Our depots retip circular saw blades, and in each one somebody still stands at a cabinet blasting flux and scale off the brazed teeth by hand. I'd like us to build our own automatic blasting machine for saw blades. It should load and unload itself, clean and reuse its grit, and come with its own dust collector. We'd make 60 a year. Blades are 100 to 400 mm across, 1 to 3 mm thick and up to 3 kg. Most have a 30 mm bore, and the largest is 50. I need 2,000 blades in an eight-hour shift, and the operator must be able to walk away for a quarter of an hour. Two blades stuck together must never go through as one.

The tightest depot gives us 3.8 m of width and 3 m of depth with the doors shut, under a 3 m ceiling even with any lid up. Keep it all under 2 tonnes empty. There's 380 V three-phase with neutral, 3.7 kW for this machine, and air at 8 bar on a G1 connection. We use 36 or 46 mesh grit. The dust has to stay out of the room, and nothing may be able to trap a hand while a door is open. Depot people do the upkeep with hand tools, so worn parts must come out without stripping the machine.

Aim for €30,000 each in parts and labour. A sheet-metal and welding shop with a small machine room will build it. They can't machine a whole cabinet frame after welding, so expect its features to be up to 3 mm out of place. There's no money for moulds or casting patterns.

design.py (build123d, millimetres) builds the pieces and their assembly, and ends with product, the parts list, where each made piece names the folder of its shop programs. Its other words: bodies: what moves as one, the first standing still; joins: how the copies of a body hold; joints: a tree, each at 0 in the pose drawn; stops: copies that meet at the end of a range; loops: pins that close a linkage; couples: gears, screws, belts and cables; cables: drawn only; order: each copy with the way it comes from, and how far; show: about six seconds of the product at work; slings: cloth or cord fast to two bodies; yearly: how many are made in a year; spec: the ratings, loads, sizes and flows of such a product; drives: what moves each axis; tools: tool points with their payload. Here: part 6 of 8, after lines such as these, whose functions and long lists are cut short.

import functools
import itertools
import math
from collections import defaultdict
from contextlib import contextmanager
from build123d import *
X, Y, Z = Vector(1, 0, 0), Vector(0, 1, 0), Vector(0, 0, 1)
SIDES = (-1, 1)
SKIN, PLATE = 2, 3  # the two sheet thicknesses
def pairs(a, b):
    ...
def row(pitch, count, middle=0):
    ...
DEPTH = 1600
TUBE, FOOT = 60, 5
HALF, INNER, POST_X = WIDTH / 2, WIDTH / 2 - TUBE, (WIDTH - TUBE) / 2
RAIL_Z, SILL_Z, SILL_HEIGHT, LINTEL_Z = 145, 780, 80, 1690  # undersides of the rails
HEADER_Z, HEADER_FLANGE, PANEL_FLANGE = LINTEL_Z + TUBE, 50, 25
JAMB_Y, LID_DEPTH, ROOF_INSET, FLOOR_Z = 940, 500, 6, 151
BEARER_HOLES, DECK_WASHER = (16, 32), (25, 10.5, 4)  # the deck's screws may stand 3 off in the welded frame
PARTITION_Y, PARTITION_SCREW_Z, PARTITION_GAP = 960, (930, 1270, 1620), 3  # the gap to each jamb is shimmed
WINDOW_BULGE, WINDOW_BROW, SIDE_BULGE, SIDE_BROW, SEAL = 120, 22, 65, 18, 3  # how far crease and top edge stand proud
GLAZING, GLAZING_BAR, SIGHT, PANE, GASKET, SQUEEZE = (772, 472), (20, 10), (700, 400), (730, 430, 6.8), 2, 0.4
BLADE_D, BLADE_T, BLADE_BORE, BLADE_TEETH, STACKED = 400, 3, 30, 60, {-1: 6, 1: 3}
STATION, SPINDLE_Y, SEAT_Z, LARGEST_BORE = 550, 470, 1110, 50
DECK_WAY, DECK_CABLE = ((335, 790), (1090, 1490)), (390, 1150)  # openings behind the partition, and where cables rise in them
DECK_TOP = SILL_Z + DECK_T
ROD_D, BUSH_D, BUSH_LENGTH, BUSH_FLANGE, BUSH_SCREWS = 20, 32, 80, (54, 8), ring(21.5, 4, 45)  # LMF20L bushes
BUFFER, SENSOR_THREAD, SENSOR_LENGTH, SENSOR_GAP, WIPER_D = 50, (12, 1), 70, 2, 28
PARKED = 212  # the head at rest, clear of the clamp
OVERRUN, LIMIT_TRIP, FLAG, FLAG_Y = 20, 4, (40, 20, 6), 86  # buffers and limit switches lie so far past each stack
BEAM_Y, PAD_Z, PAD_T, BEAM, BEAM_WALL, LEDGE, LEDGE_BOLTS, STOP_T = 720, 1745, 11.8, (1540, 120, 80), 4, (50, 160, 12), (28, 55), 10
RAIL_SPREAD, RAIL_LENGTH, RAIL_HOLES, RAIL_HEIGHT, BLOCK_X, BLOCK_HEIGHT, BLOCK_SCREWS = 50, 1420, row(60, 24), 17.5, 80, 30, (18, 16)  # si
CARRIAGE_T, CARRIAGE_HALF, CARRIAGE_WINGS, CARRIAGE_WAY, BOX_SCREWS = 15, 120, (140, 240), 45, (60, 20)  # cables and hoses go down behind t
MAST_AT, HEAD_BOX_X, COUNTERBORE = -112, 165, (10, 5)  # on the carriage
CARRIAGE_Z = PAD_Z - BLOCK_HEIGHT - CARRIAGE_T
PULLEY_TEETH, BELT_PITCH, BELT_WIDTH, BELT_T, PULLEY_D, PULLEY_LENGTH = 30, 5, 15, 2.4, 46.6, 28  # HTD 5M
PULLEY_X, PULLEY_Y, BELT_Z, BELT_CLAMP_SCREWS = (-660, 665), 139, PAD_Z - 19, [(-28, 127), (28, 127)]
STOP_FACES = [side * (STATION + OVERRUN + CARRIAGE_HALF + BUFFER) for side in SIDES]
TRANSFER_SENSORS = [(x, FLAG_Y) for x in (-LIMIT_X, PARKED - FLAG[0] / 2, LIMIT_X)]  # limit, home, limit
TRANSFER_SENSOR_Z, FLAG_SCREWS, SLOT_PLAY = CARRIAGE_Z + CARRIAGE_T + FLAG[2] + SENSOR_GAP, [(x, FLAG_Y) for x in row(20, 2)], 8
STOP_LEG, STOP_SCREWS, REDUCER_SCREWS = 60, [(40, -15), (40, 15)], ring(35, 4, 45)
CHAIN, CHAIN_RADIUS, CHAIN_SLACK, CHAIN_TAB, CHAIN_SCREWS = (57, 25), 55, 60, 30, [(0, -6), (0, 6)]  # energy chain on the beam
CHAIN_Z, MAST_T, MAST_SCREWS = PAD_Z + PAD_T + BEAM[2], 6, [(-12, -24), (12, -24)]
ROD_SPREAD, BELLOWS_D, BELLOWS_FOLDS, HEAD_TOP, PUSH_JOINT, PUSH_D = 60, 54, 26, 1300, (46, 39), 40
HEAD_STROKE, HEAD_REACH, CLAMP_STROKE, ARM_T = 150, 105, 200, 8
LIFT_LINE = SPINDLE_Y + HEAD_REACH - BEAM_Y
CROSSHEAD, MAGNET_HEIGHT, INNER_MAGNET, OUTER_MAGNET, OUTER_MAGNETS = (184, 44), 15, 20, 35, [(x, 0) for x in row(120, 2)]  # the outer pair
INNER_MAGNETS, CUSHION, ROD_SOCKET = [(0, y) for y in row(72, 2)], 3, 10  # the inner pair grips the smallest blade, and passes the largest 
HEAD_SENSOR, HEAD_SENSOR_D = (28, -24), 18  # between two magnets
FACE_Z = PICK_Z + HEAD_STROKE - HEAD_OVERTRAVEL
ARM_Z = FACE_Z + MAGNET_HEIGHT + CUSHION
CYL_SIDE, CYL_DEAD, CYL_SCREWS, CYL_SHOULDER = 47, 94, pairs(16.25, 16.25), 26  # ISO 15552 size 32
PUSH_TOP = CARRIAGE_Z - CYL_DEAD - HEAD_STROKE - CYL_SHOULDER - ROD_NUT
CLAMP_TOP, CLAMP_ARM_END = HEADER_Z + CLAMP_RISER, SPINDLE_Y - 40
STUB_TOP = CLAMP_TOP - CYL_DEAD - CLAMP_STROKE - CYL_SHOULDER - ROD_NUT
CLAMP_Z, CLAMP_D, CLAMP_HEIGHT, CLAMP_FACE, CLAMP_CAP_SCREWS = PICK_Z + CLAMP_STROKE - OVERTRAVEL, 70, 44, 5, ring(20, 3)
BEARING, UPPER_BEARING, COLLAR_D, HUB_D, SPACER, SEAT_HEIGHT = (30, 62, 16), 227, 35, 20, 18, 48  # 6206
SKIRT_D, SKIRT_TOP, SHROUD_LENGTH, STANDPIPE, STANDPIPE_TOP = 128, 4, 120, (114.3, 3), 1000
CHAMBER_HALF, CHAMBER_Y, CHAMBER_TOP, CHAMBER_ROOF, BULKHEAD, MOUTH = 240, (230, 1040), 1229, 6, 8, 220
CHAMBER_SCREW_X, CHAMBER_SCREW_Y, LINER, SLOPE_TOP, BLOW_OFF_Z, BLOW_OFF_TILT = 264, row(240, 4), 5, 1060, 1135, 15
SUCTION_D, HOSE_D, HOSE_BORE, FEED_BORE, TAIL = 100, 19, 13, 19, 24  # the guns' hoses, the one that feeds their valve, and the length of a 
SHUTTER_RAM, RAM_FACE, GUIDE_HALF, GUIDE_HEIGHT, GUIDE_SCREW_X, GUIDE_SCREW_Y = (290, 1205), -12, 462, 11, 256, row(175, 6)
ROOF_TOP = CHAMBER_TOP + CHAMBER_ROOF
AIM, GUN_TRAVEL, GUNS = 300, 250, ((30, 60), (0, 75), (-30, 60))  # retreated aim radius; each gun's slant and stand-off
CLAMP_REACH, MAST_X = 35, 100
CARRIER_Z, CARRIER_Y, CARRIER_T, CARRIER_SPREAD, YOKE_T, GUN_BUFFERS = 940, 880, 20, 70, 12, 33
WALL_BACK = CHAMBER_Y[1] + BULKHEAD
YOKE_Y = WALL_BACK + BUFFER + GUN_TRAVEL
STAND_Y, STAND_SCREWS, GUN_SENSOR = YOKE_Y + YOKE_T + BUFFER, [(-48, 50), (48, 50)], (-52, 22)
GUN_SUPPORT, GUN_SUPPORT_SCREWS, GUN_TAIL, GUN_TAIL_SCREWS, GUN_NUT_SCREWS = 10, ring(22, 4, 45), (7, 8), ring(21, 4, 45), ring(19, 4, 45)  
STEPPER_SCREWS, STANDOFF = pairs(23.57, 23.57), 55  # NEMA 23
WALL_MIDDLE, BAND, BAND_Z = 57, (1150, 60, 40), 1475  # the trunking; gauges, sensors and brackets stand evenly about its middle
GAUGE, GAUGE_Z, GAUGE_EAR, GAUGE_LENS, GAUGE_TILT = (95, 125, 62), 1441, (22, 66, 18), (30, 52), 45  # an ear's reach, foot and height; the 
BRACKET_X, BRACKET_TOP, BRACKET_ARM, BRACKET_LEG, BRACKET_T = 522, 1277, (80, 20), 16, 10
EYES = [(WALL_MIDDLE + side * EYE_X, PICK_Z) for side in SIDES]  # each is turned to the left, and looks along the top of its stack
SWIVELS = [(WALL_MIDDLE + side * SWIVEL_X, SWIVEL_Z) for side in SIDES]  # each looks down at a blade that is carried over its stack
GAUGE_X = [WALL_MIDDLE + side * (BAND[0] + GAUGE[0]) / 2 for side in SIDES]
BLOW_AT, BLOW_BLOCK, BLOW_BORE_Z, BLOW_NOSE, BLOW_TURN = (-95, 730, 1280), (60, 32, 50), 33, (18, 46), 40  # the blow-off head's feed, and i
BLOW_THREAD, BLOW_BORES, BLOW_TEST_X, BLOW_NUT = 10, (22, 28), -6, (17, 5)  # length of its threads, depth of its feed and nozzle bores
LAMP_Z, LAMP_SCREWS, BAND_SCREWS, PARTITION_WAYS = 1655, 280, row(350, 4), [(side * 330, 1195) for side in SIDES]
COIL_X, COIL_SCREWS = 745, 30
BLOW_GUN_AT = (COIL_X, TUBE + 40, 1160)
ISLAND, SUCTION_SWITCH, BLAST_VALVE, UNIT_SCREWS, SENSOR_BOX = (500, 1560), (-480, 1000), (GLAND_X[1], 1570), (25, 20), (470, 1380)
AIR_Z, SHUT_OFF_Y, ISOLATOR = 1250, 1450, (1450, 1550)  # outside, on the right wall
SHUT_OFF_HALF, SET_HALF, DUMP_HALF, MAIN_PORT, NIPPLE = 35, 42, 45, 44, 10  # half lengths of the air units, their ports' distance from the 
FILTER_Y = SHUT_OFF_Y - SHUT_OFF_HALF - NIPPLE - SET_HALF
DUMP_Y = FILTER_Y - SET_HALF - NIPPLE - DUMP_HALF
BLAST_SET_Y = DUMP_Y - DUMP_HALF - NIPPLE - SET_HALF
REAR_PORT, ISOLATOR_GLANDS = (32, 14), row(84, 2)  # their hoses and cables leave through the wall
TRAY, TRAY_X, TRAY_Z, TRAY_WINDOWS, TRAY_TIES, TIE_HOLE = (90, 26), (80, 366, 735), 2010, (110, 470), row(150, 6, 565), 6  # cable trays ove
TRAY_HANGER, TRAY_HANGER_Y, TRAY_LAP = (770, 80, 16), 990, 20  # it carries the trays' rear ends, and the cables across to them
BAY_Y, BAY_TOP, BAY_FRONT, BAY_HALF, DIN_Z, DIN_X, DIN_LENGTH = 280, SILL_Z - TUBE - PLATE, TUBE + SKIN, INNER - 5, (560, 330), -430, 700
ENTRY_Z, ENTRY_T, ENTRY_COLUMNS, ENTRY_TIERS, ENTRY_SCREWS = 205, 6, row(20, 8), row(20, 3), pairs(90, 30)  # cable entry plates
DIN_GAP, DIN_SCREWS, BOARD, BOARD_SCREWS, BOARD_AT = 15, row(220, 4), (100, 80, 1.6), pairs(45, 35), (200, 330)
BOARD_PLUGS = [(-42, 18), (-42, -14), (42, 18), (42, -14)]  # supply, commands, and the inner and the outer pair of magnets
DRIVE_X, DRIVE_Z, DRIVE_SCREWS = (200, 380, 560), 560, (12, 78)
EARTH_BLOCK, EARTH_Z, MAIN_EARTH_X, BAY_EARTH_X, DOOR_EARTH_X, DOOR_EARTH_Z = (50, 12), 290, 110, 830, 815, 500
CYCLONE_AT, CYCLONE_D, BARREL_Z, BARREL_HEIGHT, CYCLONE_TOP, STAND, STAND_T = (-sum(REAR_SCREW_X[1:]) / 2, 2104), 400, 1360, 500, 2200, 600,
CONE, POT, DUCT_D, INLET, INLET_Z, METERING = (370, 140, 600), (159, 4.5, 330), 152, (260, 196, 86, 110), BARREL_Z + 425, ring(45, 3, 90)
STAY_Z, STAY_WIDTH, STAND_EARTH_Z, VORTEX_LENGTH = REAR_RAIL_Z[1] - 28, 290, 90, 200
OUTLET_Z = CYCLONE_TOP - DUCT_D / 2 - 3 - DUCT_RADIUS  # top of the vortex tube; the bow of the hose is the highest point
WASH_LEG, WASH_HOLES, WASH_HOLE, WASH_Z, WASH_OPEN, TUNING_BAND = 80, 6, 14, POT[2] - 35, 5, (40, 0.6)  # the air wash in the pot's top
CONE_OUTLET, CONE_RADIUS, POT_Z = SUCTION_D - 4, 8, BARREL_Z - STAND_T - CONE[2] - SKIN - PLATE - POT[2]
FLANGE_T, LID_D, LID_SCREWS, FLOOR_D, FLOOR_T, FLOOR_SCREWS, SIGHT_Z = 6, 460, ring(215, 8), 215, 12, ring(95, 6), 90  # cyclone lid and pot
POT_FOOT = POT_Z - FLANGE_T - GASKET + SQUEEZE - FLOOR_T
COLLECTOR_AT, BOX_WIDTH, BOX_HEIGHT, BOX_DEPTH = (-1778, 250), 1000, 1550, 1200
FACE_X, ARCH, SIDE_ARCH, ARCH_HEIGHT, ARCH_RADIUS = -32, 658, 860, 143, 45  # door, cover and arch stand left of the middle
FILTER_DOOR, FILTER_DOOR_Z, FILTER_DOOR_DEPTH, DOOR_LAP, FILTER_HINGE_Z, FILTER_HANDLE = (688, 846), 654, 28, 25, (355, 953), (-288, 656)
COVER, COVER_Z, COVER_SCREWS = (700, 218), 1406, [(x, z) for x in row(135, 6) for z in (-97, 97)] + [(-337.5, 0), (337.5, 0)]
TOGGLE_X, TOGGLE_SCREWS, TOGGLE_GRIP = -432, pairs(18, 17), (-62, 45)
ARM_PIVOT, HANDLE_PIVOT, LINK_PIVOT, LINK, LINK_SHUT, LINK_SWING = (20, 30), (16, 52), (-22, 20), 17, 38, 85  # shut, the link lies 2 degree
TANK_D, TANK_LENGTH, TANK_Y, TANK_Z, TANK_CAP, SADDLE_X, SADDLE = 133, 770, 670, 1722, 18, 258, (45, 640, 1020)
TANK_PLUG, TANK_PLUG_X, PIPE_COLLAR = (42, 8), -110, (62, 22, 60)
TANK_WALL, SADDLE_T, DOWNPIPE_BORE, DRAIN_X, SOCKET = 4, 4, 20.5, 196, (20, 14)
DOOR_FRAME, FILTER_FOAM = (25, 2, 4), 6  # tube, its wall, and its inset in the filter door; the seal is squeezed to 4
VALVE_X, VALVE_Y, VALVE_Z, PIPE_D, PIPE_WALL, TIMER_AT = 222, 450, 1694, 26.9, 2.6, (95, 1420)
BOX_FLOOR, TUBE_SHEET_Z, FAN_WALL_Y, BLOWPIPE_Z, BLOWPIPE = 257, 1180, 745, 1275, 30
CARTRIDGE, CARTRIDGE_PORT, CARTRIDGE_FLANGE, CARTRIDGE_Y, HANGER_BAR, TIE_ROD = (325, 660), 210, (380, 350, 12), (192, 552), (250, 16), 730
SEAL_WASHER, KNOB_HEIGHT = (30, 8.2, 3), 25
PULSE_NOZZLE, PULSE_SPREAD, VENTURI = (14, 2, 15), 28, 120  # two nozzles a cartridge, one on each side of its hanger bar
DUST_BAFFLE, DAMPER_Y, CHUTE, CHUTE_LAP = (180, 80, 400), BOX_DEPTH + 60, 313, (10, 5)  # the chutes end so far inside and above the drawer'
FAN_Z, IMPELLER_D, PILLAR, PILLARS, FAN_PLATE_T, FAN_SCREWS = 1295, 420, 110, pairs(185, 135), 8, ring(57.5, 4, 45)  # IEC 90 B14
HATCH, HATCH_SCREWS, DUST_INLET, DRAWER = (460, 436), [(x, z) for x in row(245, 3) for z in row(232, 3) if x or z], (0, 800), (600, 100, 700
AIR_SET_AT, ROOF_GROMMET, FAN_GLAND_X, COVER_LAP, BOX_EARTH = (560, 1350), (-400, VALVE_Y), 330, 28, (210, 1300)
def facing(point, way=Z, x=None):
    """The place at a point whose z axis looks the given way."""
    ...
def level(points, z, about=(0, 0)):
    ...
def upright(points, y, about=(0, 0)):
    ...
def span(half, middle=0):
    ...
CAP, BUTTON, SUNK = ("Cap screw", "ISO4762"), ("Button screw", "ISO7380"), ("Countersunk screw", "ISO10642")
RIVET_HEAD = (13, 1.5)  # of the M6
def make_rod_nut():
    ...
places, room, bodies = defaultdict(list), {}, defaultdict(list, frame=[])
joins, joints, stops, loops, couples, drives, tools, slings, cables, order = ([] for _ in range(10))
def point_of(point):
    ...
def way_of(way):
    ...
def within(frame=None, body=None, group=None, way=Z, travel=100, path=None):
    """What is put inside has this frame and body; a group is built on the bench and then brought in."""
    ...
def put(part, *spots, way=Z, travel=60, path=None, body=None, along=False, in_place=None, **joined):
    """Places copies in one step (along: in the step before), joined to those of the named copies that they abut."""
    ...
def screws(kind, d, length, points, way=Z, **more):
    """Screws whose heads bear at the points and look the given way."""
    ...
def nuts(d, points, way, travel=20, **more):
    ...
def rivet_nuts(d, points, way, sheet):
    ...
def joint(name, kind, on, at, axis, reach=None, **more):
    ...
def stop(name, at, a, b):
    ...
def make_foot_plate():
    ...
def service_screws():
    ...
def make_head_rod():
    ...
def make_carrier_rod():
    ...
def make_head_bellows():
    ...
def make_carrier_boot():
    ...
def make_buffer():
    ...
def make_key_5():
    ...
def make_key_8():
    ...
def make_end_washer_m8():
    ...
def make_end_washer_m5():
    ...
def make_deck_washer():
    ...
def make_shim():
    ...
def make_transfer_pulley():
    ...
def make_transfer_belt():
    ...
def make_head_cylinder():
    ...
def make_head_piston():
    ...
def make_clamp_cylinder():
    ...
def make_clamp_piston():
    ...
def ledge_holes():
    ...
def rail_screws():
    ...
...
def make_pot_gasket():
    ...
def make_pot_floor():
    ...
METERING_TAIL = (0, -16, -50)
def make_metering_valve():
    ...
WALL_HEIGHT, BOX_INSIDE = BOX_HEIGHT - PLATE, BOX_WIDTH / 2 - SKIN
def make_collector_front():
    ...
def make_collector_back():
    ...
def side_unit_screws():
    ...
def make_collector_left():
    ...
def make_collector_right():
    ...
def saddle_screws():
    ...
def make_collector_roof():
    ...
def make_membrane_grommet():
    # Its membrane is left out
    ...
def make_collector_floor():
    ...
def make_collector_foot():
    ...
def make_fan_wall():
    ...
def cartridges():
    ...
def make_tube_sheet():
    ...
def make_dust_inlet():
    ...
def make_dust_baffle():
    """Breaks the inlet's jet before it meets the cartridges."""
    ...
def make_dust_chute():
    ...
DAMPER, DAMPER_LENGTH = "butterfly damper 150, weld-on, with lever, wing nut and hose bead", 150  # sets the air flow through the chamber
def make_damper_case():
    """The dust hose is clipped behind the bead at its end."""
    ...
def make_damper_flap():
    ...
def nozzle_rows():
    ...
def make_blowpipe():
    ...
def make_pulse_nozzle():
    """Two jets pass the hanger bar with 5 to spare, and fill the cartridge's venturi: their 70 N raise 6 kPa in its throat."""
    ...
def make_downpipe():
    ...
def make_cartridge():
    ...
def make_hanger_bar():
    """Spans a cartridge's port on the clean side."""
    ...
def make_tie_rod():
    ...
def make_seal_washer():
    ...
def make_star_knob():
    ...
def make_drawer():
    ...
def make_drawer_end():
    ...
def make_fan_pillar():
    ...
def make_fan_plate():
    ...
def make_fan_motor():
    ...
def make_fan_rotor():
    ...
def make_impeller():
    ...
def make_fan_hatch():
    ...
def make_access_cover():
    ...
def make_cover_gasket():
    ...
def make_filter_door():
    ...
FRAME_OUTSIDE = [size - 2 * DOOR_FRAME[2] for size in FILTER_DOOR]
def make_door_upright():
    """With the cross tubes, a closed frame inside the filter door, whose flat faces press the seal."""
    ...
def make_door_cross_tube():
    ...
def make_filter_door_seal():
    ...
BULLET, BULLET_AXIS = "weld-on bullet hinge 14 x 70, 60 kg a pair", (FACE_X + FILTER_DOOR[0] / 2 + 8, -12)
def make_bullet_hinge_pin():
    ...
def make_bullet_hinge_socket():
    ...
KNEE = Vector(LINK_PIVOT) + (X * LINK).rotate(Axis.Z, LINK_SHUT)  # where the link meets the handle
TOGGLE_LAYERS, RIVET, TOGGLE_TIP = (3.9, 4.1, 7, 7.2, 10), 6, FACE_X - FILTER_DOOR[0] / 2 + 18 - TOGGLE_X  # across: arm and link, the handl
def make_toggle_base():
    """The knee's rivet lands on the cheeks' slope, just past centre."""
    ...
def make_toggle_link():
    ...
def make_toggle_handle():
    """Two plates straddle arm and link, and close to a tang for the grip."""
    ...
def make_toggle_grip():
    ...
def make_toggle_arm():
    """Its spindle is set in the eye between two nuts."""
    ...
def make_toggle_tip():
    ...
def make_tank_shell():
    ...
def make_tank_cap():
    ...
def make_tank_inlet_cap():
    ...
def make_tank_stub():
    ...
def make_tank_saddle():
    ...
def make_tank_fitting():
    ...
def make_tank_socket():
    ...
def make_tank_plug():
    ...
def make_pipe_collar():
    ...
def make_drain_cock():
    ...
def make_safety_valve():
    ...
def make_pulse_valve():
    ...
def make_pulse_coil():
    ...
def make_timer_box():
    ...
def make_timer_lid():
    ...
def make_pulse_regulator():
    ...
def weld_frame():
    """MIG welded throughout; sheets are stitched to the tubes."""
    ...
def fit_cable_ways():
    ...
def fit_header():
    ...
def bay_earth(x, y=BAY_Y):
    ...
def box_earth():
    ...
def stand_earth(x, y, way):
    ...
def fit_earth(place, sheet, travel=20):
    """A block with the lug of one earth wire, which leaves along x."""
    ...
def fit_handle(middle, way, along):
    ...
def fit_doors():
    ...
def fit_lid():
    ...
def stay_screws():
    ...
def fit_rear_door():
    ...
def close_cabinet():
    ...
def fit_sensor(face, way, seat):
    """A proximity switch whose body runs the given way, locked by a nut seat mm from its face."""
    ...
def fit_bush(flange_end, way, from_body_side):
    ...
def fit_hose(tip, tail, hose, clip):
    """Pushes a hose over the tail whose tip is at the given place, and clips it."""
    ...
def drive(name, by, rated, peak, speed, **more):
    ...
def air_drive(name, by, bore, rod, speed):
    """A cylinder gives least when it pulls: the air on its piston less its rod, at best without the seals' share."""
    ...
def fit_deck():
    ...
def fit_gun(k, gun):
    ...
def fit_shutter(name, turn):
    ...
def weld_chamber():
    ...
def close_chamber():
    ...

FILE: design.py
def fit_chamber():
    name, axis, rods = "gun carrier", (0, CARRIER_Z), carrier_rods()
    with within(group="chamber", path=[Z * 310, Y * 1700]):
        weld_chamber()
        bushes = [fit_bush((x, WALL_BACK + BUSH_FLANGE[1], z), -Y, False)[0] for x, z in rods]
        boots = put(make_carrier_boot(), *[facing((x, CARRIER_Y + CARRIER_T, z), Y) for x, z in rods], path=[Y * -20, Z * -200], press=bushes)
        put(make_gun_end_support(), facing((0, WALL_BACK, CARRIER_Z), Y), way=Y)
        screws(CAP, 4, 16, upright(GUN_TAIL_SCREWS, WALL_BACK + GUN_TAIL[0], axis), Y)
        front = put(make_buffer(), *[facing((side * GUN_BUFFERS, WALL_BACK, CARRIER_Z), Y) for side in SIDES], way=Y)
        with within(body=name):
            with within(group="gun head", path=[Y * -70, Z * -450]):
                bar = put(make_carrier_bar(), (0, CARRIER_Y, CARRIER_Z))
                put(make_gun_mast(), (MAST_X, CARRIER_Y, CARRIER_Z), way=X, weld=bar)
                for k, gun in enumerate(GUNS, 1):
                    fit_gun(k, gun)
            put(make_carrier_rod(), *[facing((x, CARRIER_Y + CARRIER_T, z), Y) for x, z in rods], way=Y, travel=180)
            screws(CAP, 8, 35, upright(rods, CARRIER_Y), -Y)
            with within(group="gun spindle", way=Y):
                screw = put(make_gun_screw(), facing((0, STAND_Y - GUN_SUPPORT, CARRIER_Z), -Y), body="gun screw")
                nut = put(make_gun_nut(), facing((0, YOKE_Y + YOKE_T, CARRIER_Z), -Y), along=True)
                yoke = put(make_carrier_yoke(), (0, YOKE_Y, CARRIER_Z), way=-Y, travel=330)
                screws(CAP, 5, 20, upright(GUN_NUT_SCREWS, YOKE_Y + YOKE_T + 10, axis), Y)
            screws(CAP, 8, 20, upright(rods, YOKE_Y + YOKE_T), Y)
        put(make_shutter_guide(), *[Pos(0, SPINDLE_Y, ROOF_TOP) * Rot(0, 0, turn) for turn in (0, 180)])
        screws(SUNK, 4, 16, [(side * GUIDE_SCREW_X, SPINDLE_Y + y, ROOF_TOP + GUIDE_HEIGHT) for side in SIDES for y in GUIDE_SCREW_Y])
        fit_shutter("rear shutter", 0)
        fit_shutter("front shutter", 180)
    screws(CAP, 8, 16, level(chamber_screws(), DECK_TOP + PLATE), path=[Z * 80, Y * 1400])
    back = STAND_Y + BULKHEAD
    with within(group="motor stand", path=[Y * 58, Z * 60, Y * 200]):
        put(make_motor_stand(), (0, STAND_Y, DECK_TOP))
        put(make_gun_thrust_support(), facing((0, STAND_Y, CARRIER_Z), -Y), way=-Y)
        screws(CAP, 4, 16, upright(GUN_SUPPORT_SCREWS, STAND_Y - GUN_SUPPORT, axis), -Y)
        rear = put(make_buffer(), *[facing((side * GUN_BUFFERS, STAND_Y, CARRIER_Z), -Y) for side in SIDES], way=-Y)
        put(make_standoff(), *[facing(p, Y) for p in upright(STEPPER_SCREWS, back, axis)], way=Y)
        fit_sensor((GUN_SENSOR[0], STAND_Y - BUFFER + SENSOR_GAP, CARRIER_Z + GUN_SENSOR[1]), Y, BUFFER + BULKHEAD - SENSOR_GAP)
    screws(CAP, 8, 20, level(STAND_SCREWS, DECK_TOP + BULKHEAD, (0, STAND_Y)), path=[Z * 70, Y * 200])
    put(make_coupling(), facing((0, back + COUPLING_GAP, CARRIER_Z), Y), body="gun screw", way=Y, travel=200)
    motor = put(make_stepper(), facing((0, back + STANDOFF, CARRIER_Z), -Y), way=Y, travel=200)
    rotor = put(make_stepper_rotor(), facing((0, back + STANDOFF, CARRIER_Z), -Y), body="gun screw", along=True)
    put(make_set_screw(), *[facing((flat + 8, back + COUPLING_GAP + y, CARRIER_Z), X) for flat, y in COUPLING_SCREWS], body="gun screw", way=X)
    screws(BUTTON, 5, 12, upright(STEPPER_SCREWS, back + STANDOFF + 5, axis), Y)
    with within(Pos(0, SPINDLE_Y, SEAT_Z), body="spindle"):
        with within(Pos(0, 0, -SEAT_HEIGHT), group="blade seat", travel=320):
            seat = put(make_blade_seat())
            put(make_shroud(), (0, 0, SKIRT_TOP - SHROUD_LENGTH), way=-Z, press=seat)
            put(make_seat_cover(), (0, 0, SKIRT_TOP), glue=seat)
            put(make_wear_sleeve(), (0, 0, SKIRT_TOP + LINER), press=seat)
        put(make_bore_adapter(), travel=180)
        screws(CAP, 8, 35, [(0, 0, 6)])
    joint(name, "slide", "frame", (0, CARRIER_Y, CARRIER_Z), Y, (-GUN_TRAVEL, 0))  # the guns reach a 400 blade's teeth at -100, and a 100 blade's at the end
    joint("gun screw", "hinge", "frame", (0, STAND_Y, CARRIER_Z), Y)
    stop(name, -GUN_TRAVEL, yoke[0], front[0])
    stop(name, 0, yoke[0], rear[0])
    couples.append({"follows": "gun screw", "drive": name, "ratio": -360 / 5, "between": screw + nut, "unit": True})
    slings.extend([boot, "frame", name] for boot in boots)
    drive(name, motor + rotor, 300, 2000, 100)


def fit_clamp_pad():
    bearing_z = PAD_TOP - PAD_BEARING[2]
    stub = put(make_clamp_stub(), (0, 0, PAD_TOP))
    put(make_pad_seal(), (0, 0, PAD_TOP + PLATE), way=-Z, press=stub)
    put(make_pad_cap(), (0, 0, PAD_TOP), body="clamp pad", way=-Z)
    put(make_pad_inner_ring(), (0, 0, bearing_z), way=-Z, press=stub)
    outer = put(make_pad_outer_ring(), (0, 0, bearing_z), body="clamp pad", along=True)
    put(make_end_washer_m5(), (0, 0, bearing_z - 2), way=-Z)
    screws(BUTTON, 5, 10, [(0, 0, bearing_z - 2)], -Z)
    with within(body="clamp pad"):
        pad = put(make_clamp_pad(), (0, 0, PAD_TOP), way=-Z, press=outer)
        screws(BUTTON, 4, 8, level(CLAMP_CAP_SCREWS, PAD_TOP + PLATE))
        put(make_wear_sleeve(), (0, 0, CLAMP_Z + CLAMP_FACE + 1), way=-Z, press=pad)
        put(make_pad_face(), (0, 0, CLAMP_Z), way=-Z, glue=pad)
    put(make_stub_sleeve(), (0, 0, PAD_TOP + STUB_SLEEVE[0]), travel=110, press=stub)


def fit_clamp():
    with within(Pos(0, SPINDLE_Y, 0)):
        with within(group="clamp", path=[Z * -20, Y * 1300]):
            ram = facing((0, 0, CLAMP_TOP - CYL_DEAD - CLAMP_STROKE), -Z, Y)
            barrel = put(make_clamp_cylinder(), ram)
            with within(body="clamp"):
                piston = put(make_clamp_piston(), ram, along=True)
                put(make_rod_nut(), (0, 0, STUB_TOP), way=-Z)
                with within(group="clamp pad", way=-Z):
                    fit_clamp_pad()
        screws(CAP, 6, 20, level(CYL_SCREWS, CLAMP_TOP + 8))
        joint("clamp", "slide", "frame", (0, 0, CLAMP_Z), Z, (-CLAMP_STROKE, 0))
        joint("clamp pad", "hinge", "clamp", (0, 0, PAD_TOP), Z)
    for end in (-CLAMP_STROKE, 0):
        stop("clamp", end, piston[0], barrel[0])
    air_drive("clamp", barrel + piston, 32, 12, 400)


def fit_head():
    rods, top, magnets = [(k * ROD_SPREAD, HEAD_REACH) for k in SIDES], CARRIAGE_Z + CARRIAGE_T, INNER_MAGNETS + OUTER_MAGNETS
    with within(Pos(0, SPINDLE_Y - BEAM_Y, 0)):
        bushes = [fit_bush((x, y, top + BUSH_FLANGE[1]), -Z, False)[0] for x, y in rods]
        ram = facing((0, HEAD_REACH, CARRIAGE_Z - CYL_DEAD - HEAD_STROKE), -Z, -X)
        barrel = put(make_head_cylinder(), ram, way=-Z)
        piston = put(make_head_piston(), ram, body="head", along=True)
        screws(CAP, 6, 25, level(CYL_SCREWS, top, (0, HEAD_REACH)))
        covers = put(make_head_bellows(), *level(rods, HEAD_TOP), way=-Z, press=bushes)
        with within(body="head"):
            put(make_rod_nut(), (0, HEAD_REACH, PUSH_TOP), way=-Z)
            put(make_push_rod(), (0, HEAD_REACH, HEAD_TOP + PUSH_JOINT[1]), way=-Z)
            put(make_push_joint(), (0, HEAD_REACH, HEAD_TOP), way=-Z)
            with within(group="head", way=-Z, travel=620):
                arm = put(make_head_arm(), (0, 0, ARM_Z))
                put(make_crosshead(), (0, HEAD_REACH, ARM_Z + ARM_T))
                put(make_head_rod(), *level(rods, HEAD_TOP - ROD_SOCKET))
                screws(CAP, 8, 35, level(rods, ARM_Z), -Z)
                put(make_lead_splitter(), (*SPLITTER, ARM_Z))
                put(make_magnet_cushion(), *level(magnets, ARM_Z - CUSHION), way=-Z)
                put(make_inner_magnet(), *level(INNER_MAGNETS, FACE_Z), way=-Z)
                put(make_outer_magnet(), *level(OUTER_MAGNETS, FACE_Z), way=-Z)
                put(make_head_sensor(), (*HEAD_SENSOR, ARM_Z), way=-Z)
                screws(CAP, 4, 16, level([*magnets, HEAD_SENSOR], ARM_Z + ARM_T))
            screws(CAP, 8, 35, [(0, HEAD_REACH, ARM_Z)], -Z)
        joint("head", "slide", "transfer", (0, HEAD_REACH, HEAD_TOP), Z, (-HEAD_STROKE, 0), after={"transfer": -PARKED})
        tools.append({"on": arm[0], "at": point_of((0, 0, FACE_Z)), "payload_kg": 5})
    for end in (-HEAD_STROKE, 0):
        stop("head", end, piston[0], barrel[0])
    slings.extend([cover, "transfer", "head"] for cover in covers)
    air_drive("head", barrel + piston, 32, 12, 500)

def fit_transfer():
    pad_top, top, motor_at = PAD_Z + PAD_T, CARRIAGE_Z + CARRIAGE_T, (PULLEY_X[0], PULLEY_Y)
    ends = span(STATION + OVERRUN, -PARKED)
    with within(Pos(0, BEAM_Y, 0)):
        with within(group="gantry", path=[Z * 5, Y * 1200]):
            pad = put(make_rail_pad(), (0, 0, PAD_Z))
            put(make_beam(), (-BEAM[0] / 2, 0, pad_top + BEAM[2] / 2), weld=pad)
            put(make_profile_rail(), *[facing((0, side * RAIL_SPREAD, PAD_Z), -Z) for side in SIDES], way=-Z)
            screws(CAP, 5, 20, level(rail_screws(), PAD_Z - 9), -Z)
            put(make_rail_block(), *[facing((PARKED + x, y, PAD_Z), -Z) for x, y in pairs(BLOCK_X, RAIL_SPREAD)], body="transfer", way=X, travel=650)
            buffers = []
            for side, face in zip(SIDES, STOP_FACES):
                put(make_stop_bracket(), facing((face, 0, PAD_Z), -Z, X * side), way=-Z)
                screws(CAP, 8, 20, [(face + side * x, y, PAD_Z - STOP_T) for x, y in STOP_SCREWS], -Z)
                buffers += put(make_buffer(), facing((face, 0, CARRIAGE_Z + CARRIAGE_T / 2), X * -side), way=X * -side, travel=10)
            for x, y in TRANSFER_SENSORS:
                fit_sensor((x, y, TRANSFER_SENSOR_Z), Z, pad_top - TRANSFER_SENSOR_Z)
            motor = put(make_servo(), (*motor_at, pad_top))
            shaft = put(make_servo_shaft(), (*motor_at, pad_top), body="transfer pulley", along=True)
            screws(CAP, 5, 16, level(REDUCER_SCREWS, pad_top + 8, motor_at))
            with within(Pos(*motor_at, BELT_Z), body="transfer pulley"):
                put(make_key_5(), (0, 0, PULLEY_LENGTH / 2 - 10), way=X, travel=8)
                driver = put(make_transfer_pulley(), way=-Z)
                put(make_end_washer_m5(), (0, 0, -12), way=-Z)
                screws(BUTTON, 5, 12, [(0, 0, -12)], -Z)
                joint("transfer pulley", "hinge", "frame", (0, 0, 0), Z)
            with within(Pos(PULLEY_X[1], PULLEY_Y, BELT_Z)):
                put(make_idler_axle(), way=-Z)
                idler = put(make_idler_wheel(), body="idler", along=True)
                put(make_deck_washer(), (0, 0, pad_top - BELT_Z), travel=20)  # bridges the slot
                put(make_rod_nut(), (0, 0, pad_top - BELT_Z + DECK_WASHER[2]), travel=20)
                joint("idler", "hinge", "frame", (0, 0, 0), Z)
            strap = put(make_transfer_belt(), (*motor_at, BELT_Z), in_place="wound")
            with within(Pos(PARKED, 0, 0), body="transfer"):
                grip = put(make_belt_clamp(), (0, 0, top), way=-Z)
                put(make_transfer_flag(), (0, 0, top), way=-Z)
                plate = put(make_carriage(), (0, 0, CARRIAGE_Z), way=-Z)
                screws(CAP, 5, 20, level(block_screws() + FLAG_SCREWS, CARRIAGE_Z), -Z)
                put(make_junction_box(), (HEAD_BOX_X, LIFT_LINE, top))
                screws(CAP, 5, 20, level(BELT_CLAMP_SCREWS + box_screws(), CARRIAGE_Z + COUNTERBORE[1]), -Z)
                put(make_chain_mast(), (MAST_AT, LIFT_LINE, top))
                screws(CAP, 5, 16, level(MAST_SCREWS, top + MAST_T, (MAST_AT, LIFT_LINE)))
                joint("transfer", "slide", "frame", (0, 0, top), X, ends)
                fit_head()
            chain = put(make_energy_chain(), (0, 0, CHAIN_Z), way=Y, travel=100)
            for (x, z), body in zip(CHAIN_ENDS, ("frame", "transfer")):
                screws(BUTTON, 4, 8, level(CHAIN_SCREWS, CHAIN_Z + z + 3, (x, 0)), body=body)
        put(make_dowel(), *[(side * (INNER - LEDGE_BOLTS[0]), 0, PAD_Z - LEDGE[2]) for side in SIDES], travel=30, press=["Ledge-1", "Ledge-2"])
        bolts = [(side * (INNER - x), y) for side in SIDES for x, y in ledge_holes()]
        put(make_deck_washer(), *level(bolts, pad_top), travel=30)
        screws(CAP, 10, 25, level(bolts, pad_top + DECK_WASHER[2]))
    for end, buffer in zip(ends, buffers):
        stop("transfer", end, plate[0], buffer)
    couples.append({"follows": "transfer pulley", "drive": "transfer", "ratio": 360 / (PULLEY_TEETH * BELT_PITCH), "between": driver + grip, "belt": strap[0]})
    couples.append({"follows": "idler", "drive": "transfer pulley", "between": idler + driver, "belt": strap[0]})
    slings.append([chain[0], "frame", "transfer"])
    drive("transfer", motor + shaft, 240, 480, 1500)  # the drive limits the servo to twice its rated torque, which the belt carries


def fit_blow_off_head():
    on_pipe = lambda y: facing((BLOW_AT[0], y, BLOW_AT[2]), Y)
    put(make_blow_pipe(), on_pipe(PARTITION_Y + SKIN), way=Y, travel=BLOW_PIPE + 5)
    for y in (PARTITION_Y - BLOW_NUT[1], BLOW_AT[1] + BLOW_BLOCK[1] / 2):  # one holds the pipe, the other locks the head
        put(make_blow_off_nut(), on_pipe(y), way=-Y, travel=BLOW_PIPE)
    with within(Pos(BLOW_AT)):
        put(make_blow_off_head(), way=-Y)
        put(make_swivel_nozzle(), facing((-BLOW_BLOCK[0] / 2, 0, 0), -X, Z), way=-X)
        screws(BUTTON, 5, 10, [(BLOW_TEST_X, -BLOW_BLOCK[1] / 2, 0)], -Y)


def fit_partition():
    front, rear = facing((0, PARTITION_Y, 0), -Y), lambda spot: Pos(spot[0], PARTITION_Y + SKIN, spot[1]) * Rot(0, 0, 180) * Rot(90, 0, 0)
    with within(group="partition", path=[Y * 120, Z * 220, Y * 800]):
        wall = put(make_partition(), (0, PARTITION_Y, 0))
        put(make_way_grommet(), *[facing(p, Y) for p in upright(PARTITION_WAYS, PARTITION_Y)], way=-Y, snap=wall)
        put(make_panel_grommet(), *[facing(p, Y) for p in upright([*sill_ways(), (WALL_MIDDLE, BAND_Z)], PARTITION_Y)], way=-Y, snap=wall)
        with within(front):
            put(make_trunking(), (WALL_MIDDLE, BAND_Z, 0))
            put(make_lamp(), (0, LAMP_Z, 0))
            put(make_stack_gauge(), *[(x, GAUGE_Z, 0) for x in GAUGE_X], travel=80)
            screws(BUTTON, 5, 12, level(lamp_screws() + band_screws(), -SKIN), -Z)
            put(make_sensor_bracket(), *[Pos(WALL_MIDDLE, 0, BRACKET_T / 2) * Rot(0, 90 - side * 90, 0) for side in SIDES])
            screws(BUTTON, 5, 10, level(bracket_screws(), -SKIN), -Z)
            put(make_blade_sensor(), *[Pos(*eye, BRACKET_T) * Rot(0, 0, -90) for eye in EYES], *level(SWIVELS, 0))
            put(make_blade_sensor_nut(), *level(EYES, -4), *level(SWIVELS, -SKIN - 4), way=-Z)
        fit_blow_off_head()
        for part, spot in ((make_valve_island(), ISLAND), (make_suction_switch(), SUCTION_SWITCH)):
            put(part, rear(spot), way=Y)
        with within(rear(BLAST_VALVE)):
            valve = put(make_blast_valve())
            fit_hose(Pos(Vector(VALVE_INLET) + Z * TAIL), valve, make_feed_hose_end(), make_feed_hose_clip())
            for outlet in VALVE_OUTLETS:
                fit_hose(facing(Vector(outlet) - Y * TAIL, -Y), valve, make_hose_end(), make_hose_clip())
        put(make_junction_box(), *[rear((side * SENSOR_BOX[0], SENSOR_BOX[1])) for side in SIDES], way=Y)
        screws(BUTTON, 5, 12, upright(unit_screws(), PARTITION_Y), -Y)
    for side in SIDES:
        for z in PARTITION_SCREW_Z:
            with within(facing((side * INNER, JAMB_Y, z), X * -side)):
                put(make_shim(), path=[X * -60, Z * 20, X * -1000])
                put(make_end_washer_m5(), (0, 0, PARTITION_GAP + SKIN), travel=20)
                screws(BUTTON, 5, 12, [(0, 0, PARTITION_GAP + SKIN + 2)])
    put(make_hose_gland(), *level(hose_glands(), ROOF_TOP), path=[Z * 40, Y * 800])
    with within(Pos(COIL_X, TUBE, LINTEL_Z + TUBE / 2) * Rot(-90, 0, 0)):
        by_the_door = [Z * 60, Y * 200, Z * -300]
        put(make_hose_outlet(), path=by_the_door)
        screws(CAP, 4, 16, [(x, 0, 6) for x in row(COIL_SCREWS, 2)], path=by_the_door)
    put(make_blow_gun(), BLOW_GUN_AT, body="blow gun", way=-Y, travel=250)
    joint("blow gun", "ball", "frame", BLOW_GUN_AT, Z, slack=True)


def fit_services():
    outside = lambda y, z: facing((HALF, y, z), X)
    with within(group="air set", way=X):
        put(make_shut_off_valve(), outside(SHUT_OFF_Y, AIR_Z), way=X)
        put(make_air_inlet(), outside(SHUT_OFF_Y, AIR_Z) * facing((SHUT_OFF_HALF, 0, MAIN_PORT), X), way=Y)
        for part, y, half in ((make_filter_regulator(), FILTER_Y, SET_HALF), (make_dump_valve(), DUMP_Y, DUMP_HALF), (make_blast_regulator(), BLAST_SET_Y, SET_HALF)):
            put(make_double_nipple(), outside(y, AIR_Z) * facing((half, 0, MAIN_PORT), X), way=-Y)
            last = put(part, outside(y, AIR_Z), way=-Y)
    with within(outside(*ISOLATOR)):
        unit = put(make_isolator()) + put(make_isolator_handle(), body="isolator", along=True)
        joint("isolator", "hinge", "frame", (0, 0, 0), Z, (0, 90), holds_by=unit)
    screws(BUTTON, 5, 12, [(HALF - SKIN, y, z) for y, z in service_screws()], -X)
    fit_hose(facing((HALF - REAR_PORT[1] - TAIL, BLAST_SET_Y, AIR_Z), -X), last, make_feed_hose_end(), make_feed_hose_clip())


def fit_control_bay():
    bay, front = ["Control bay-1"], ["Bay front-1"]
    top_row = [*2 * [make_breaker()], make_fan_breaker(), *3 * [make_contactor()], *2 * [make_lift_reverser()], make_power_supply(), make_circuit_protector()]
    lower_row = [make_terminals(), *2 * [make_safety_relay()], make_plc()]
    fit_earth(bay_earth(MAIN_EARTH_X), bay, 320)
    for side in SIDES:
        fit_earth(bay_earth(side * BAY_EARTH_X, BAY_FRONT), front, 100)
    put(make_membrane_grommet(), *[facing(p, Y) for p in upright(SWITCH_PORTS, BAY_FRONT)], way=-Y, travel=100, snap=front)
    with within(facing((0, BAY_Y, 0), -Y)):
        rivet_nuts(5, level(din_screws(), 0), Z, bay[0])
        rivet_nuts(4, level(drive_screws(), 0), Z, bay[0])
        rails = put(make_din_rail(), *[(DIN_X, z, 0) for z in DIN_Z], travel=320)
        screws(BUTTON, 5, 12, level(din_screws(), 1))
        for z, units in zip(DIN_Z, (top_row, lower_row)):
            x = DIN_X - DIN_LENGTH / 2
            for unit in units:
                width = unit.bounding_box().size.X
                put(unit, (x + DIN_GAP + width / 2, z, 0), travel=320, snap=rails)
                x += DIN_GAP + width
        for x, unit in zip(DRIVE_X, (make_servo_drive(), make_inverter(), make_stepper_driver())):
            put(unit, (x, DRIVE_Z, 0), travel=320)
        screws(CAP, 4, 16, level(drive_screws(), 3))
        put(make_board_post(), *level(BOARD_SCREWS, 0, BOARD_AT))
        put(make_magnet_board(), (*BOARD_AT, 10), travel=320)
        screws(BUTTON, 4, 8, level(BOARD_SCREWS, 10 + BOARD[2], BOARD_AT))


def fit_cable_entries():
    for x, z in entries():
        with within(facing((x, BAY_Y + PLATE, z), Y)):
            from_behind = [Z * 100, Y * -150, Z * 1300]
            put(make_cable_entry(), path=from_behind)
            screws(CAP, 4, 16, level(ENTRY_SCREWS, ENTRY_T), path=from_behind)


def load_blades(tables):
    put(make_saw_blade(), (0, SPINDLE_Y, SEAT_Z), body="spindle", path=[Z * 139, Y * -800], rests=["Blade seat-1"])
    for side, name in ((-1, "raw lift"), (1, "finished lift")):
        top, below = tables[side]
        for k in range(STACKED[side]):
            below = put(make_saw_blade(), Pos(side * STATION, SPINDLE_Y, top + k * BLADE_T), body=name, path=[Z * 45, X * side * 700], rests=below)


def build_reclaimer():
    corner, under, rim = (STAND - TUBE) / 2, BARREL_Z - STAND_T, BARREL_Z + BARREL_HEIGHT
    lid_z = rim + FLANGE_T + GASKET - SQUEEZE
    with within(Pos(*CYCLONE_AT, 0), group="reclaimer", way=Y):
        top = put(make_stand_top(), (0, 0, under))
        cone = put(make_cyclone_cone(), (0, 0, under - CONE[2]), way=-Z, weld=top)
        outlet = put(make_outlet_plate(), (0, 0, POT_Z + POT[2]), way=-Z, weld=cone)
        put(make_wash_leg(), (0, 0, POT_Z + POT[2] - WASH_LEG), way=-Z, weld=outlet)
        pot = put(make_grit_pot(), (0, 0, POT_Z), way=-Z, travel=100, weld=outlet)
        put(make_pot_flange(), (0, 0, POT_Z - FLANGE_T), way=-Z, weld=pot)
        legs = put(make_stand_leg(), *level(pairs(corner, corner), FOOT), way=-Z, weld=top)
        for turn in (90, 0):
            rails = put(make_stand_rail(), *[Rot(0, 0, turn + k) * Pos(TUBE - STAND / 2, corner, STAY_Z - TUBE / 2) for k in (0, 180)], way=-Z, travel=800, weld=legs)
        put(make_stand_stay(), (0, DEPTH + SKIN - CYCLONE_AT[1], STAY_Z), way=-Y, weld=rails)
        put(make_foot_plate(), *level(pairs(corner, corner), 0), way=-Z, weld=legs)
        fit_earth(stand_earth(-corner, -STAND / 2, -Y), legs)
        with within(Rot(0, 0, 180)):  # the inlet looks to the right
            drum = put(make_cyclone_barrel(), (0, 0, BARREL_Z), weld=top)
            wall = put(make_inlet_wall(), (0, 0, INLET_Z), way=-X, weld=drum)
            put(make_inlet_cheek(), (0, 0, INLET_Z + INLET[3] / 2), (0, 0, INLET_Z - INLET[3] / 2 - PLATE), way=-X, weld=wall + drum)
            spigot = put(make_inlet_spigot(), facing((-INLET[0], -sum(INLET[1:3]) / 2, INLET_Z), -X), way=-X, weld=wall)
            put(make_barrel_flange(), (0, 0, rim), weld=drum)
            put(make_barrel_liner(), (0, 0, BARREL_Z), travel=520, glue=drum)
            fit_hose(facing((-INLET[0] - 50, -sum(INLET[1:3]) / 2, INLET_Z), -X), spigot, make_duct_end(), make_duct_clip())
        put(make_barrel_gasket(), (0, 0, rim + FLANGE_T))
        with within(group="cyclone lid", travel=320):
            lid = put(make_cyclone_lid(), (0, 0, lid_z))
            put(make_vortex_tube(), (0, 0, OUTLET_Z - VORTEX_LENGTH), travel=320, weld=lid)
        screws(BUTTON, 6, 16, level(LID_SCREWS, lid_z + PLATE))
        put(make_pot_gasket(), (0, 0, POT_Z - FLANGE_T - GASKET), way=-Z)
        put(make_pot_floor(), (0, 0, POT_FOOT), way=-Z)
        screws(CAP, 6, 20, level(FLOOR_SCREWS, POT_FOOT), -Z)
        for spot in level(METERING, POT_FOOT):
            valve = put(make_metering_valve(), spot, way=-Z)
            fit_hose(facing(Vector(spot) + METERING_TAIL - Y * TAIL, -Y), valve, make_hose_end(), make_hose_clip())
        put(make_tuning_band(), (0, 0, POT_Z + WASH_Z + WASH_HOLE / 2 - WASH_OPEN - TUNING_BAND[0]), in_place="opened", clamp=pot)
        put(make_level_glass(), facing((0, POT[0] / 2, POT_Z + SIGHT_Z), Y), way=Y, travel=250)
    screws(BUTTON, 5, 12, upright(stay_screws(), DEPTH + SKIN + PLATE), Y)


def chute_place(side):
    """A chute rises from over the drawer's rim to the side wall."""
    foot = FACE_X + side * (DRAWER[0] / 2 - CHUTE_LAP[0])
    slant = math.degrees(math.acos((BOX_INSIDE - side * foot) / CHUTE))
    return Pos(foot, (PLATE + FAN_WALL_Y) / 2, BOX_FLOOR + DRAWER[1] + CHUTE_LAP[1]) * Rot(0, 0, 90 - side * 90) * Rot(0, -slant, 0)


def weld_collector():
    welded, middle = [], BOX_DEPTH / 2

    def weld(part, *spots, to=None, **move):
        names = put(part, *spots, weld=to or list(welded), **move)
        welded.extend(names)
        return names

    front = weld(make_collector_front())
    weld(make_collector_floor(), facing((0, middle, BOX_FLOOR), -Z), way=Y)
    with within(group="tube sheet", way=Y):
        sheet = put(make_tube_sheet(), (0, 0, TUBE_SHEET_Z), weld=front)
        put(make_hanger_bar(), *level(cartridges(), TUBE_SHEET_Z + PLATE), weld=sheet)
    welded.extend(sheet)
    weld(make_dust_chute(), *[chute_place(side) for side in SIDES], way=Y)
    pipes = []
    for side, name in ((-1, "left blowpipe"), (1, "right blowpipe")):
        with within(Pos(side * VALVE_X, 0, BLOWPIPE_Z), group=name, way=Y):
            pipes += weld(make_blowpipe(), (0, PLATE, 0))
            put(make_pulse_nozzle(), *[(0, y, -BLOWPIPE / 2 - PULSE_NOZZLE[2]) for y in nozzle_rows()], way=-Z, weld=pipes)
    risers = put(make_downpipe(), *[(side * VALVE_X, VALVE_Y, BLOWPIPE_Z + BLOWPIPE / 2) for side in SIDES], weld=pipes)
    wall = weld(make_fan_wall(), (0, FAN_WALL_Y, 0), way=Y)
    put(make_fan_pillar(), *[facing(p, Y) for p in upright(PILLARS, FAN_WALL_Y + PLATE, (0, FAN_Z))], way=Y, weld=wall)
    put(make_dust_baffle(), *upright([DUST_INLET], FAN_WALL_Y), way=-Y, travel=700, weld=wall)
    inlet = weld(make_dust_inlet(), facing((DUST_INLET[0], FAN_WALL_Y + PLATE, DUST_INLET[1]), Y), way=Y)
    weld(make_collector_back(), (0, BOX_DEPTH - PLATE, 0), way=Y, travel=100)
    fit_earth(box_earth(), weld(make_collector_left(), Pos(-BOX_INSIDE, middle, 0) * Rot(0, 0, 90), way=-X))
    weld(make_collector_right(), Pos(BOX_WIDTH / 2, middle, 0) * Rot(0, 0, 90), way=X)
    put(make_collector_foot(), *level(pairs(BOX_WIDTH / 2 - 69, middle - 69), 0, (0, middle)), way=-Z, weld=welded)
    roof = put(make_collector_roof(), (0, 0, WALL_HEIGHT), travel=200, weld=[name for name in welded if name not in wall] + risers)
    put(make_pipe_collar(), *[(side * VALVE_X, VALVE_Y, BOX_HEIGHT) for side in SIDES], travel=200, weld=roof)
    put(make_bullet_hinge_pin(), *[(*BULLET_AXIS, z) for z in FILTER_HINGE_Z], way=-Y, weld=front)
    with within(facing((DUST_INLET[0], DAMPER_Y, DUST_INLET[1]), Y)):
        unit = put(make_damper_case(), weld=inlet, press=["Dust hose-1"]) + put(make_damper_flap(), body="damper", along=True)
        joint("damper", "hinge", "frame", (0, 0, DAMPER_LENGTH / 2), X, (0, 90), holds_by=unit)
    return front


def fit_fan():
    put(make_mains_gland(), facing((FAN_GLAND_X, BOX_DEPTH, FAN_Z), Y), way=Y)
    put(make_mains_gland_nut(), facing((FAN_GLAND_X, BOX_DEPTH - PLATE, FAN_Z), -Y), path=[Y * -60, X * -FAN_GLAND_X, Y * 200])
    with within(facing((0, FAN_WALL_Y + PLATE + PILLAR + FAN_PLATE_T, FAN_Z), -Y)):
        with within(group="fan", way=-Z, travel=500):
            motor = put(make_fan_motor())
            rotor = put(make_fan_rotor(), body="fan", along=True)
            put(make_fan_plate(), travel=70)
            screws(CAP, 8, 20, level(FAN_SCREWS, FAN_PLATE_T))
            with within(body="fan"):
                put(make_key_8(), (0, 0, 45), way=X, travel=12)
                put(make_impeller(), (0, 0, 20))
                put(make_end_washer_m8(), (0, 0, 70))
                screws(CAP, 8, 20, [(0, 0, 73)])
        screws(CAP, 8, 20, level(PILLARS, 0), -Z)
        joint("fan", "hinge", "frame", (0, 0, 0), Z)
    with within(facing((0, BOX_DEPTH, FAN_Z), Y)):
        rivet_nuts(5, level(HATCH_SCREWS, 0), Z, "Collector back-1")
        put(make_fan_hatch())
        screws(BUTTON, 5, 12, level(HATCH_SCREWS, SKIN))
    drive("fan", motor + rotor, 7.3, 18, 17220)


def fit_filters():
    """Each cartridge hangs on a tie rod of its own, which its knob screws into the hanger bar; the drawer is out meanwhile."""
    foot = -CARTRIDGE_FLANGE[2] - CARTRIDGE[1] - SEAL_WASHER[2]
    for y in CARTRIDGE_Y[::-1]:
        for side, name, aside in ((1, "right", Vector(-135, 0, -113)), (-1, "left", Vector(70, 0, -60))):
            out = [Z * -25, *[Y * (CARTRIDGE_Y[0] - y)] * (y > CARTRIDGE_Y[0]), aside, Z * (-130 - aside.Z), Y * -800]
            with within(Pos(side * VALVE_X, y, TUBE_SHEET_Z), group=f"{name} cartridge at {y}", path=out):
                put(make_cartridge())
                put(make_tie_rod(), (0, 0, PLATE + HANGER_BAR[1]), way=-Z, travel=TIE_ROD)
                put(make_seal_washer(), (0, 0, foot), way=-Z)
                put(make_star_knob(), facing((0, 0, foot), -Z), way=-Z)
                nuts(8, [(0, 0, foot - KNOB_HEIGHT)], -Z)  # locks the knob on the rod
    with within(Pos(FACE_X, sum(CARTRIDGE_Y) / 2, BOX_FLOOR), group="drawer", way=-Y, travel=800):
        pan = put(make_drawer(), rests=["Collector floor-1"])
        for side in SIDES:
            put(make_drawer_end(), (0, side * (DRAWER[2] + SKIN) / 2, 0), way=Y * side, weld=pan)

def fit_pulse_set():
    rivet_nuts(5, level(saddle_screws(), BOX_HEIGHT), Z, "Collector roof-1")
    put(make_pulse_valve(), *[(side * VALVE_X, VALVE_Y, VALVE_Z) for side in SIDES])
    put(make_pulse_coil(), *[(side * VALVE_X, VALVE_Y, VALVE_Z) for side in SIDES], along=True)
    with within(group="tank", way=Y):
        shell = put(make_tank_shell(), facing((-TANK_LENGTH / 2, TANK_Y, TANK_Z), X, -Z))
        put(make_tank_inlet_cap(), facing((-TANK_LENGTH / 2, TANK_Y, TANK_Z), -X), way=-X, weld=shell)
        put(make_tank_cap(), facing((TANK_LENGTH / 2, TANK_Y, TANK_Z), X), way=X, weld=shell)
        put(make_tank_stub(), *[facing((side * VALVE_X, TANK_Y - TANK_D / 2, TANK_Z), -Y) for side in SIDES], way=-Y, weld=shell)
        put(make_tank_saddle(), *[(side * SADDLE_X, 0, BOX_HEIGHT) for side in SIDES], way=-Z, weld=shell)
        put(make_tank_plug(), (TANK_PLUG_X, TANK_Y, TANK_Z + TANK_D / 2), weld=shell)
        put(make_tank_fitting(), facing((-TANK_LENGTH / 2 - TANK_CAP, TANK_Y, TANK_Z), -X), way=-X)
        for x, way, valve in ((DRAIN_X, -Z, make_drain_cock()), (0, Y, make_safety_valve())):
            with within(facing(Vector(x, TANK_Y, TANK_Z) + way * TANK_D / 2, way)):
                put(make_tank_socket(), weld=shell)
                put(valve, (0, 0, SOCKET[1]))
    screws(CAP, 5, 16, level(saddle_screws(), BOX_HEIGHT + SADDLE_T))
    put(make_membrane_grommet(), facing((*ROOF_GROMMET, BOX_HEIGHT), -Z), snap=["Collector roof-1"])
    on_wall = lambda spot: Pos(-BOX_WIDTH / 2, *spot) * Rot(0, 0, -90) * Rot(90, 0, 0)
    put(make_timer_box(), on_wall(TIMER_AT), way=-X)
    put(make_timer_lid(), on_wall(TIMER_AT), along=True)
    put(make_pulse_regulator(), on_wall(AIR_SET_AT), way=-X)
    screws(BUTTON, 5, 12, [(-BOX_INSIDE, y, z) for y, z in side_unit_screws()], X, path=[X * 400, Z * 20, Y * -800])
    with within(facing((FACE_X, 0, COVER_Z), -Y)):
        rivet_nuts(6, level(COVER_SCREWS, 0), Z, "Collector front-1")
        put(make_cover_gasket())
        put(make_access_cover(), (0, 0, RIVET_HEAD[1]))  # seats on the nuts' heads, which leave the gasket squeezed by a quarter
        screws(BUTTON, 6, 16, level(COVER_SCREWS, RIVET_HEAD[1] + SKIN))


def fit_toggle(name):
    """Base, link, handle and arm are a four-bar linkage; lifting the grip breaks its knee, and the arm swings clear of the door."""
    handle_body, arm_body, pivot = f"{name} handle", f"{name} arm", lambda x, z, *_: (x, 0, z)
    base = put(make_toggle_base(), travel=80)
    put(make_toggle_link(), body=name, along=True)
    handle = put(make_toggle_handle(), body=handle_body, along=True)
    put(make_toggle_grip(), facing(pivot(*TOGGLE_GRIP), -X), body=handle_body, along=True)
    put(make_toggle_arm(), body=arm_body, along=True)
    tip = put(make_toggle_tip(), (TOGGLE_TIP, 0, SEAL + FILTER_DOOR_DEPTH), body=arm_body, along=True)
    screws(CAP, 5, 16, level(TOGGLE_SCREWS, 3))
    joint(name, "hinge", "frame", pivot(*LINK_PIVOT), -Y, (0, LINK_SWING), holds_by=base + handle)
    joint(handle_body, "hinge", name, pivot(*KNEE), -Y)
    joint(arm_body, "hinge", "frame", pivot(*ARM_PIVOT), -Y)
    loops.append({"between": [handle_body, arm_body], "at": point_of(pivot(*HANDLE_PIVOT)), "axis": way_of(-Y)})
    stop(name, 0, handle[0], base[0])
    return tip


def fit_dust_hose():
    """It is pushed onto the vortex tube; the collector's damper enters its other end as the collector is set down."""
    top, *_, end = dust_hose_corners()
    with within(group="dust hose"):
        hose = put(make_dust_hose(), press=["Vortex tube-1"])
        for mouth, way in ((top, Z), (end, Y)):
            put(make_dust_hose_clip(), facing(Vector(mouth) + way * 5, way), way=-way, travel=20, clamp=hose)


def build_collector():
    face = -SEAL - FILTER_DOOR_DEPTH
    with within(Pos(*COLLECTOR_AT, 0), group="collector", way=-Y):
        front = weld_collector()
        fit_fan()
        fit_filters()
        fit_pulse_set()
        seal = put(make_filter_door_seal(), (FACE_X, 0, FILTER_DOOR_Z), way=-Y, glue=front)
        with within(body="filter door", group="filter door", path=[Z * 30, Y * -100]):
            door = put(make_filter_door(), facing((FACE_X, face, FILTER_DOOR_Z), Y))
            with within(facing((FACE_X, face + SKIN + DOOR_FRAME[0] / 2, FILTER_DOOR_Z), Y)):
                (across, high), tube = FRAME_OUTSIDE, DOOR_FRAME[0]
                uprights = put(make_door_upright(), *[Pos(side * (across - tube) / 2, -high / 2) * Rot(0, 0, 90) for side in SIDES], weld=door)
                put(make_door_cross_tube(), *[(tube - across / 2, side * (high - tube) / 2, 0) for side in SIDES], weld=door + uprights)
            put(make_bullet_hinge_socket(), *[(*BULLET_AXIS, z) for z in FILTER_HINGE_Z], way=X, weld=door)
            fit_handle((FILTER_HANDLE[0], face, FILTER_HANDLE[1]), -Y, Z)
        for name, z in zip(("lower toggle", "upper toggle"), FILTER_HINGE_Z):
            with within(facing((TOGGLE_X, 0, z), -Y)):
                rivet_nuts(5, level(TOGGLE_SCREWS, 0), Z, front[0])
                tip = fit_toggle(name)
        joint("filter door", "hinge", "frame", (*BULLET_AXIS, FILTER_HINGE_Z[0]), Z, (0, 145), after={"lower toggle": LINK_SWING, "upper toggle": LINK_SWING}, lifts_off=True, holds_by=tip + door)


def fit_all():
    weld_frame()
    fit_cable_entries()
    tables = fit_deck()
    fit_chamber()
    close_chamber()
    fit_clamp()
    fit_transfer()
    fit_partition()
    fit_services()
    fit_control_bay()
    fit_header()
    fit_cable_ways()
    load_blades(tables)
    fit_doors()
    fit_lid()
    fit_rear_door()
    close_cabinet()
    build_reclaimer()
    fit_dust_hose()
    build_collector()
    wire_bay()
    wire_machine()
    wire_carriage()
    pipe_machine()
    wire_collector()


# ---------------------------------------------------------------- Cables and hoses

POWER, SIGNAL, CONTROL, EARTH, AIR, PALE = "black rubber", "grey plastic", "#1f3f9a plastic", "#9bc21c plastic", "#2a8fe0 plastic", "#e8e8e4 plastic"
WIRE_Y, OVERHEAD_Z, REAR_Y, PORT_X = 80, TRAY_Z + 8, PARTITION_Y + SKIN, HALF - REAR_PORT[1]  # wiring plane of the bay; runs in the trays; back of the partition; ports in the right wall
lanes = defaultdict(itertools.count)


def bends(d, corners):
    """Points and directions along a run whose corners are rounded to four diameters."""
    points = [Vector(corners[0])]
    for k, corner in enumerate(map(Vector, corners[1:]), 2):
        if 2 < k < len(corners) and (corner - points[-1]).length < 7 * d:
            points[-1] = (points[-1] + corner) / 2
        else:
            points.append(corner)
    legs = [b - a for a, b in zip(points, points[1:])]
    spare = [leg.length / (1 if k in (0, len(legs) - 1) else 2) - 0.5 for k, leg in enumerate(legs)]
    run = [(points[0], legs[0])]
    for corner, a, b, most in zip(points[1:], legs, legs[1:], map(min, spare, spare[1:])):
        back = min(max(4 * d * math.tan(math.radians(a.get_angle(b) / 2)), d), most)
        run += [(corner - a.normalized() * back, a), (corner + b.normalized() * back, b)]
    return [(p, way.normalized()) for p, way in run + [(points[-1], legs[-1])]]


def string(d, finish, points):
    cables.append({"d": d, "finish": finish, "through": [[body, point_of(p), way_of(way)] for body, p, way in points]})


def hang(d, finish, *runs):
    """A cable of runs (body, corners) that hangs free from each run to the next."""
    string(d, finish, [(body, p, way) for body, corners in runs for p, way in bends(d, corners)])


def walk(start, moves):
    """Corners from a start: a move sets the coordinates that it names."""
    corners = [tuple(start)]
    for move in moves:
        corners.append(tuple(move.get(axis, value) for axis, value in zip("xyz", corners[-1])) if isinstance(move, dict) else tuple(move))
    return corners


def lay(d, finish, start, *moves, body="frame"):
    hang(d, finish, (body, walk(start, moves)))


to = dict


def terminal(name, pole, side):
    """A screw terminal in the upper (1) or lower (-1) row of a rail unit."""
    (x0, y0, z0), (x1, _, z1) = room[name]
    return Vector((x0 + x1) / 2 + poles(x1 - x0)[pole], BAY_Y - 0.7 * (BAY_Y - y0) + 5, (z0 + z1) / 2 + side * 0.39 * (z1 - z0))


def plug(name, height):
    (x0, y0, _), (x1, _, _) = room[name]
    return Vector((x0 + x1) / 2, y0, DRIVE_Z + height)


def board_terminal(k):
    return Vector(BOARD_AT[0] + BOARD_PLUGS[k][0], BAY_Y - 22, BOARD_AT[1] + BOARD_PLUGS[k][1])


def link(d, finish, a, b):
    """A wire between two terminals of the bay, in the next free lane."""
    over = min(a.Z, b.Z) > DIN_Z[0]
    deep, high = divmod(next(lanes[over]), 8)
    y, z = WIRE_Y + 6 * (deep % 4), (655 if over else 415) + 6 * high
    lay(d, finish, a, to(y=y), to(z=z), to(x=b.X), to(z=b.Z), b)


def from_bay(start, side, column, tier):
    """From a terminal to a hole of a cable entry plate."""
    x, z = side * (DECK_CABLE[0] + ENTRY_COLUMNS[column]), ENTRY_Z + ENTRY_TIERS[tier]
    return [start, to(y=WIRE_Y + 5 * (next(lanes["entry"]) % 3)), to(z=z), to(x=x), to(y=BAY_Y - 80)]


def riser(start, side):
    """From a terminal along the floor to the next free place under an opening of the deck."""
    deep, across = divmod(next(lanes[side, "riser"]), 4)
    return [*from_bay(start, side, 2 + across, 2 - deep), to(y=DECK_CABLE[1] + row(24, 3)[deep])]


def to_hanger(x):
    """From a riser up to the rear edge of the tray hanger."""
    return [to(z=HEADER_Z), (x, TRAY_HANGER_Y + 85, OVERHEAD_Z)]


def to_tray(tray, lane, window=None):
    """Along the hanger and forward in one of a tray's four lanes, to a window."""
    across = [to(y=TRAY_HANGER_Y + 28 - 11 * lane), to(x=TRAY_X[tray] + (tray - 1) * (18 - 12 * lane))]
    return across + ([] if window is None else [to(y=TRAY_WINDOWS[window] - 10)])


def field():
    return terminal("Terminals-1", next(lanes["field"]), -1)


def to_socket(side):
    """The last corners to the next free socket of a junction box on the partition."""
    deep, across = divmod(next(lanes[side, "socket"]), 4)
    x, z = side * SENSOR_BOX[0] + row(28, 4)[across], SENSOR_BOX[1] + row(26, 2)[deep]
    return [to(x=x), to(z=z), to(y=REAR_Y + 40)]
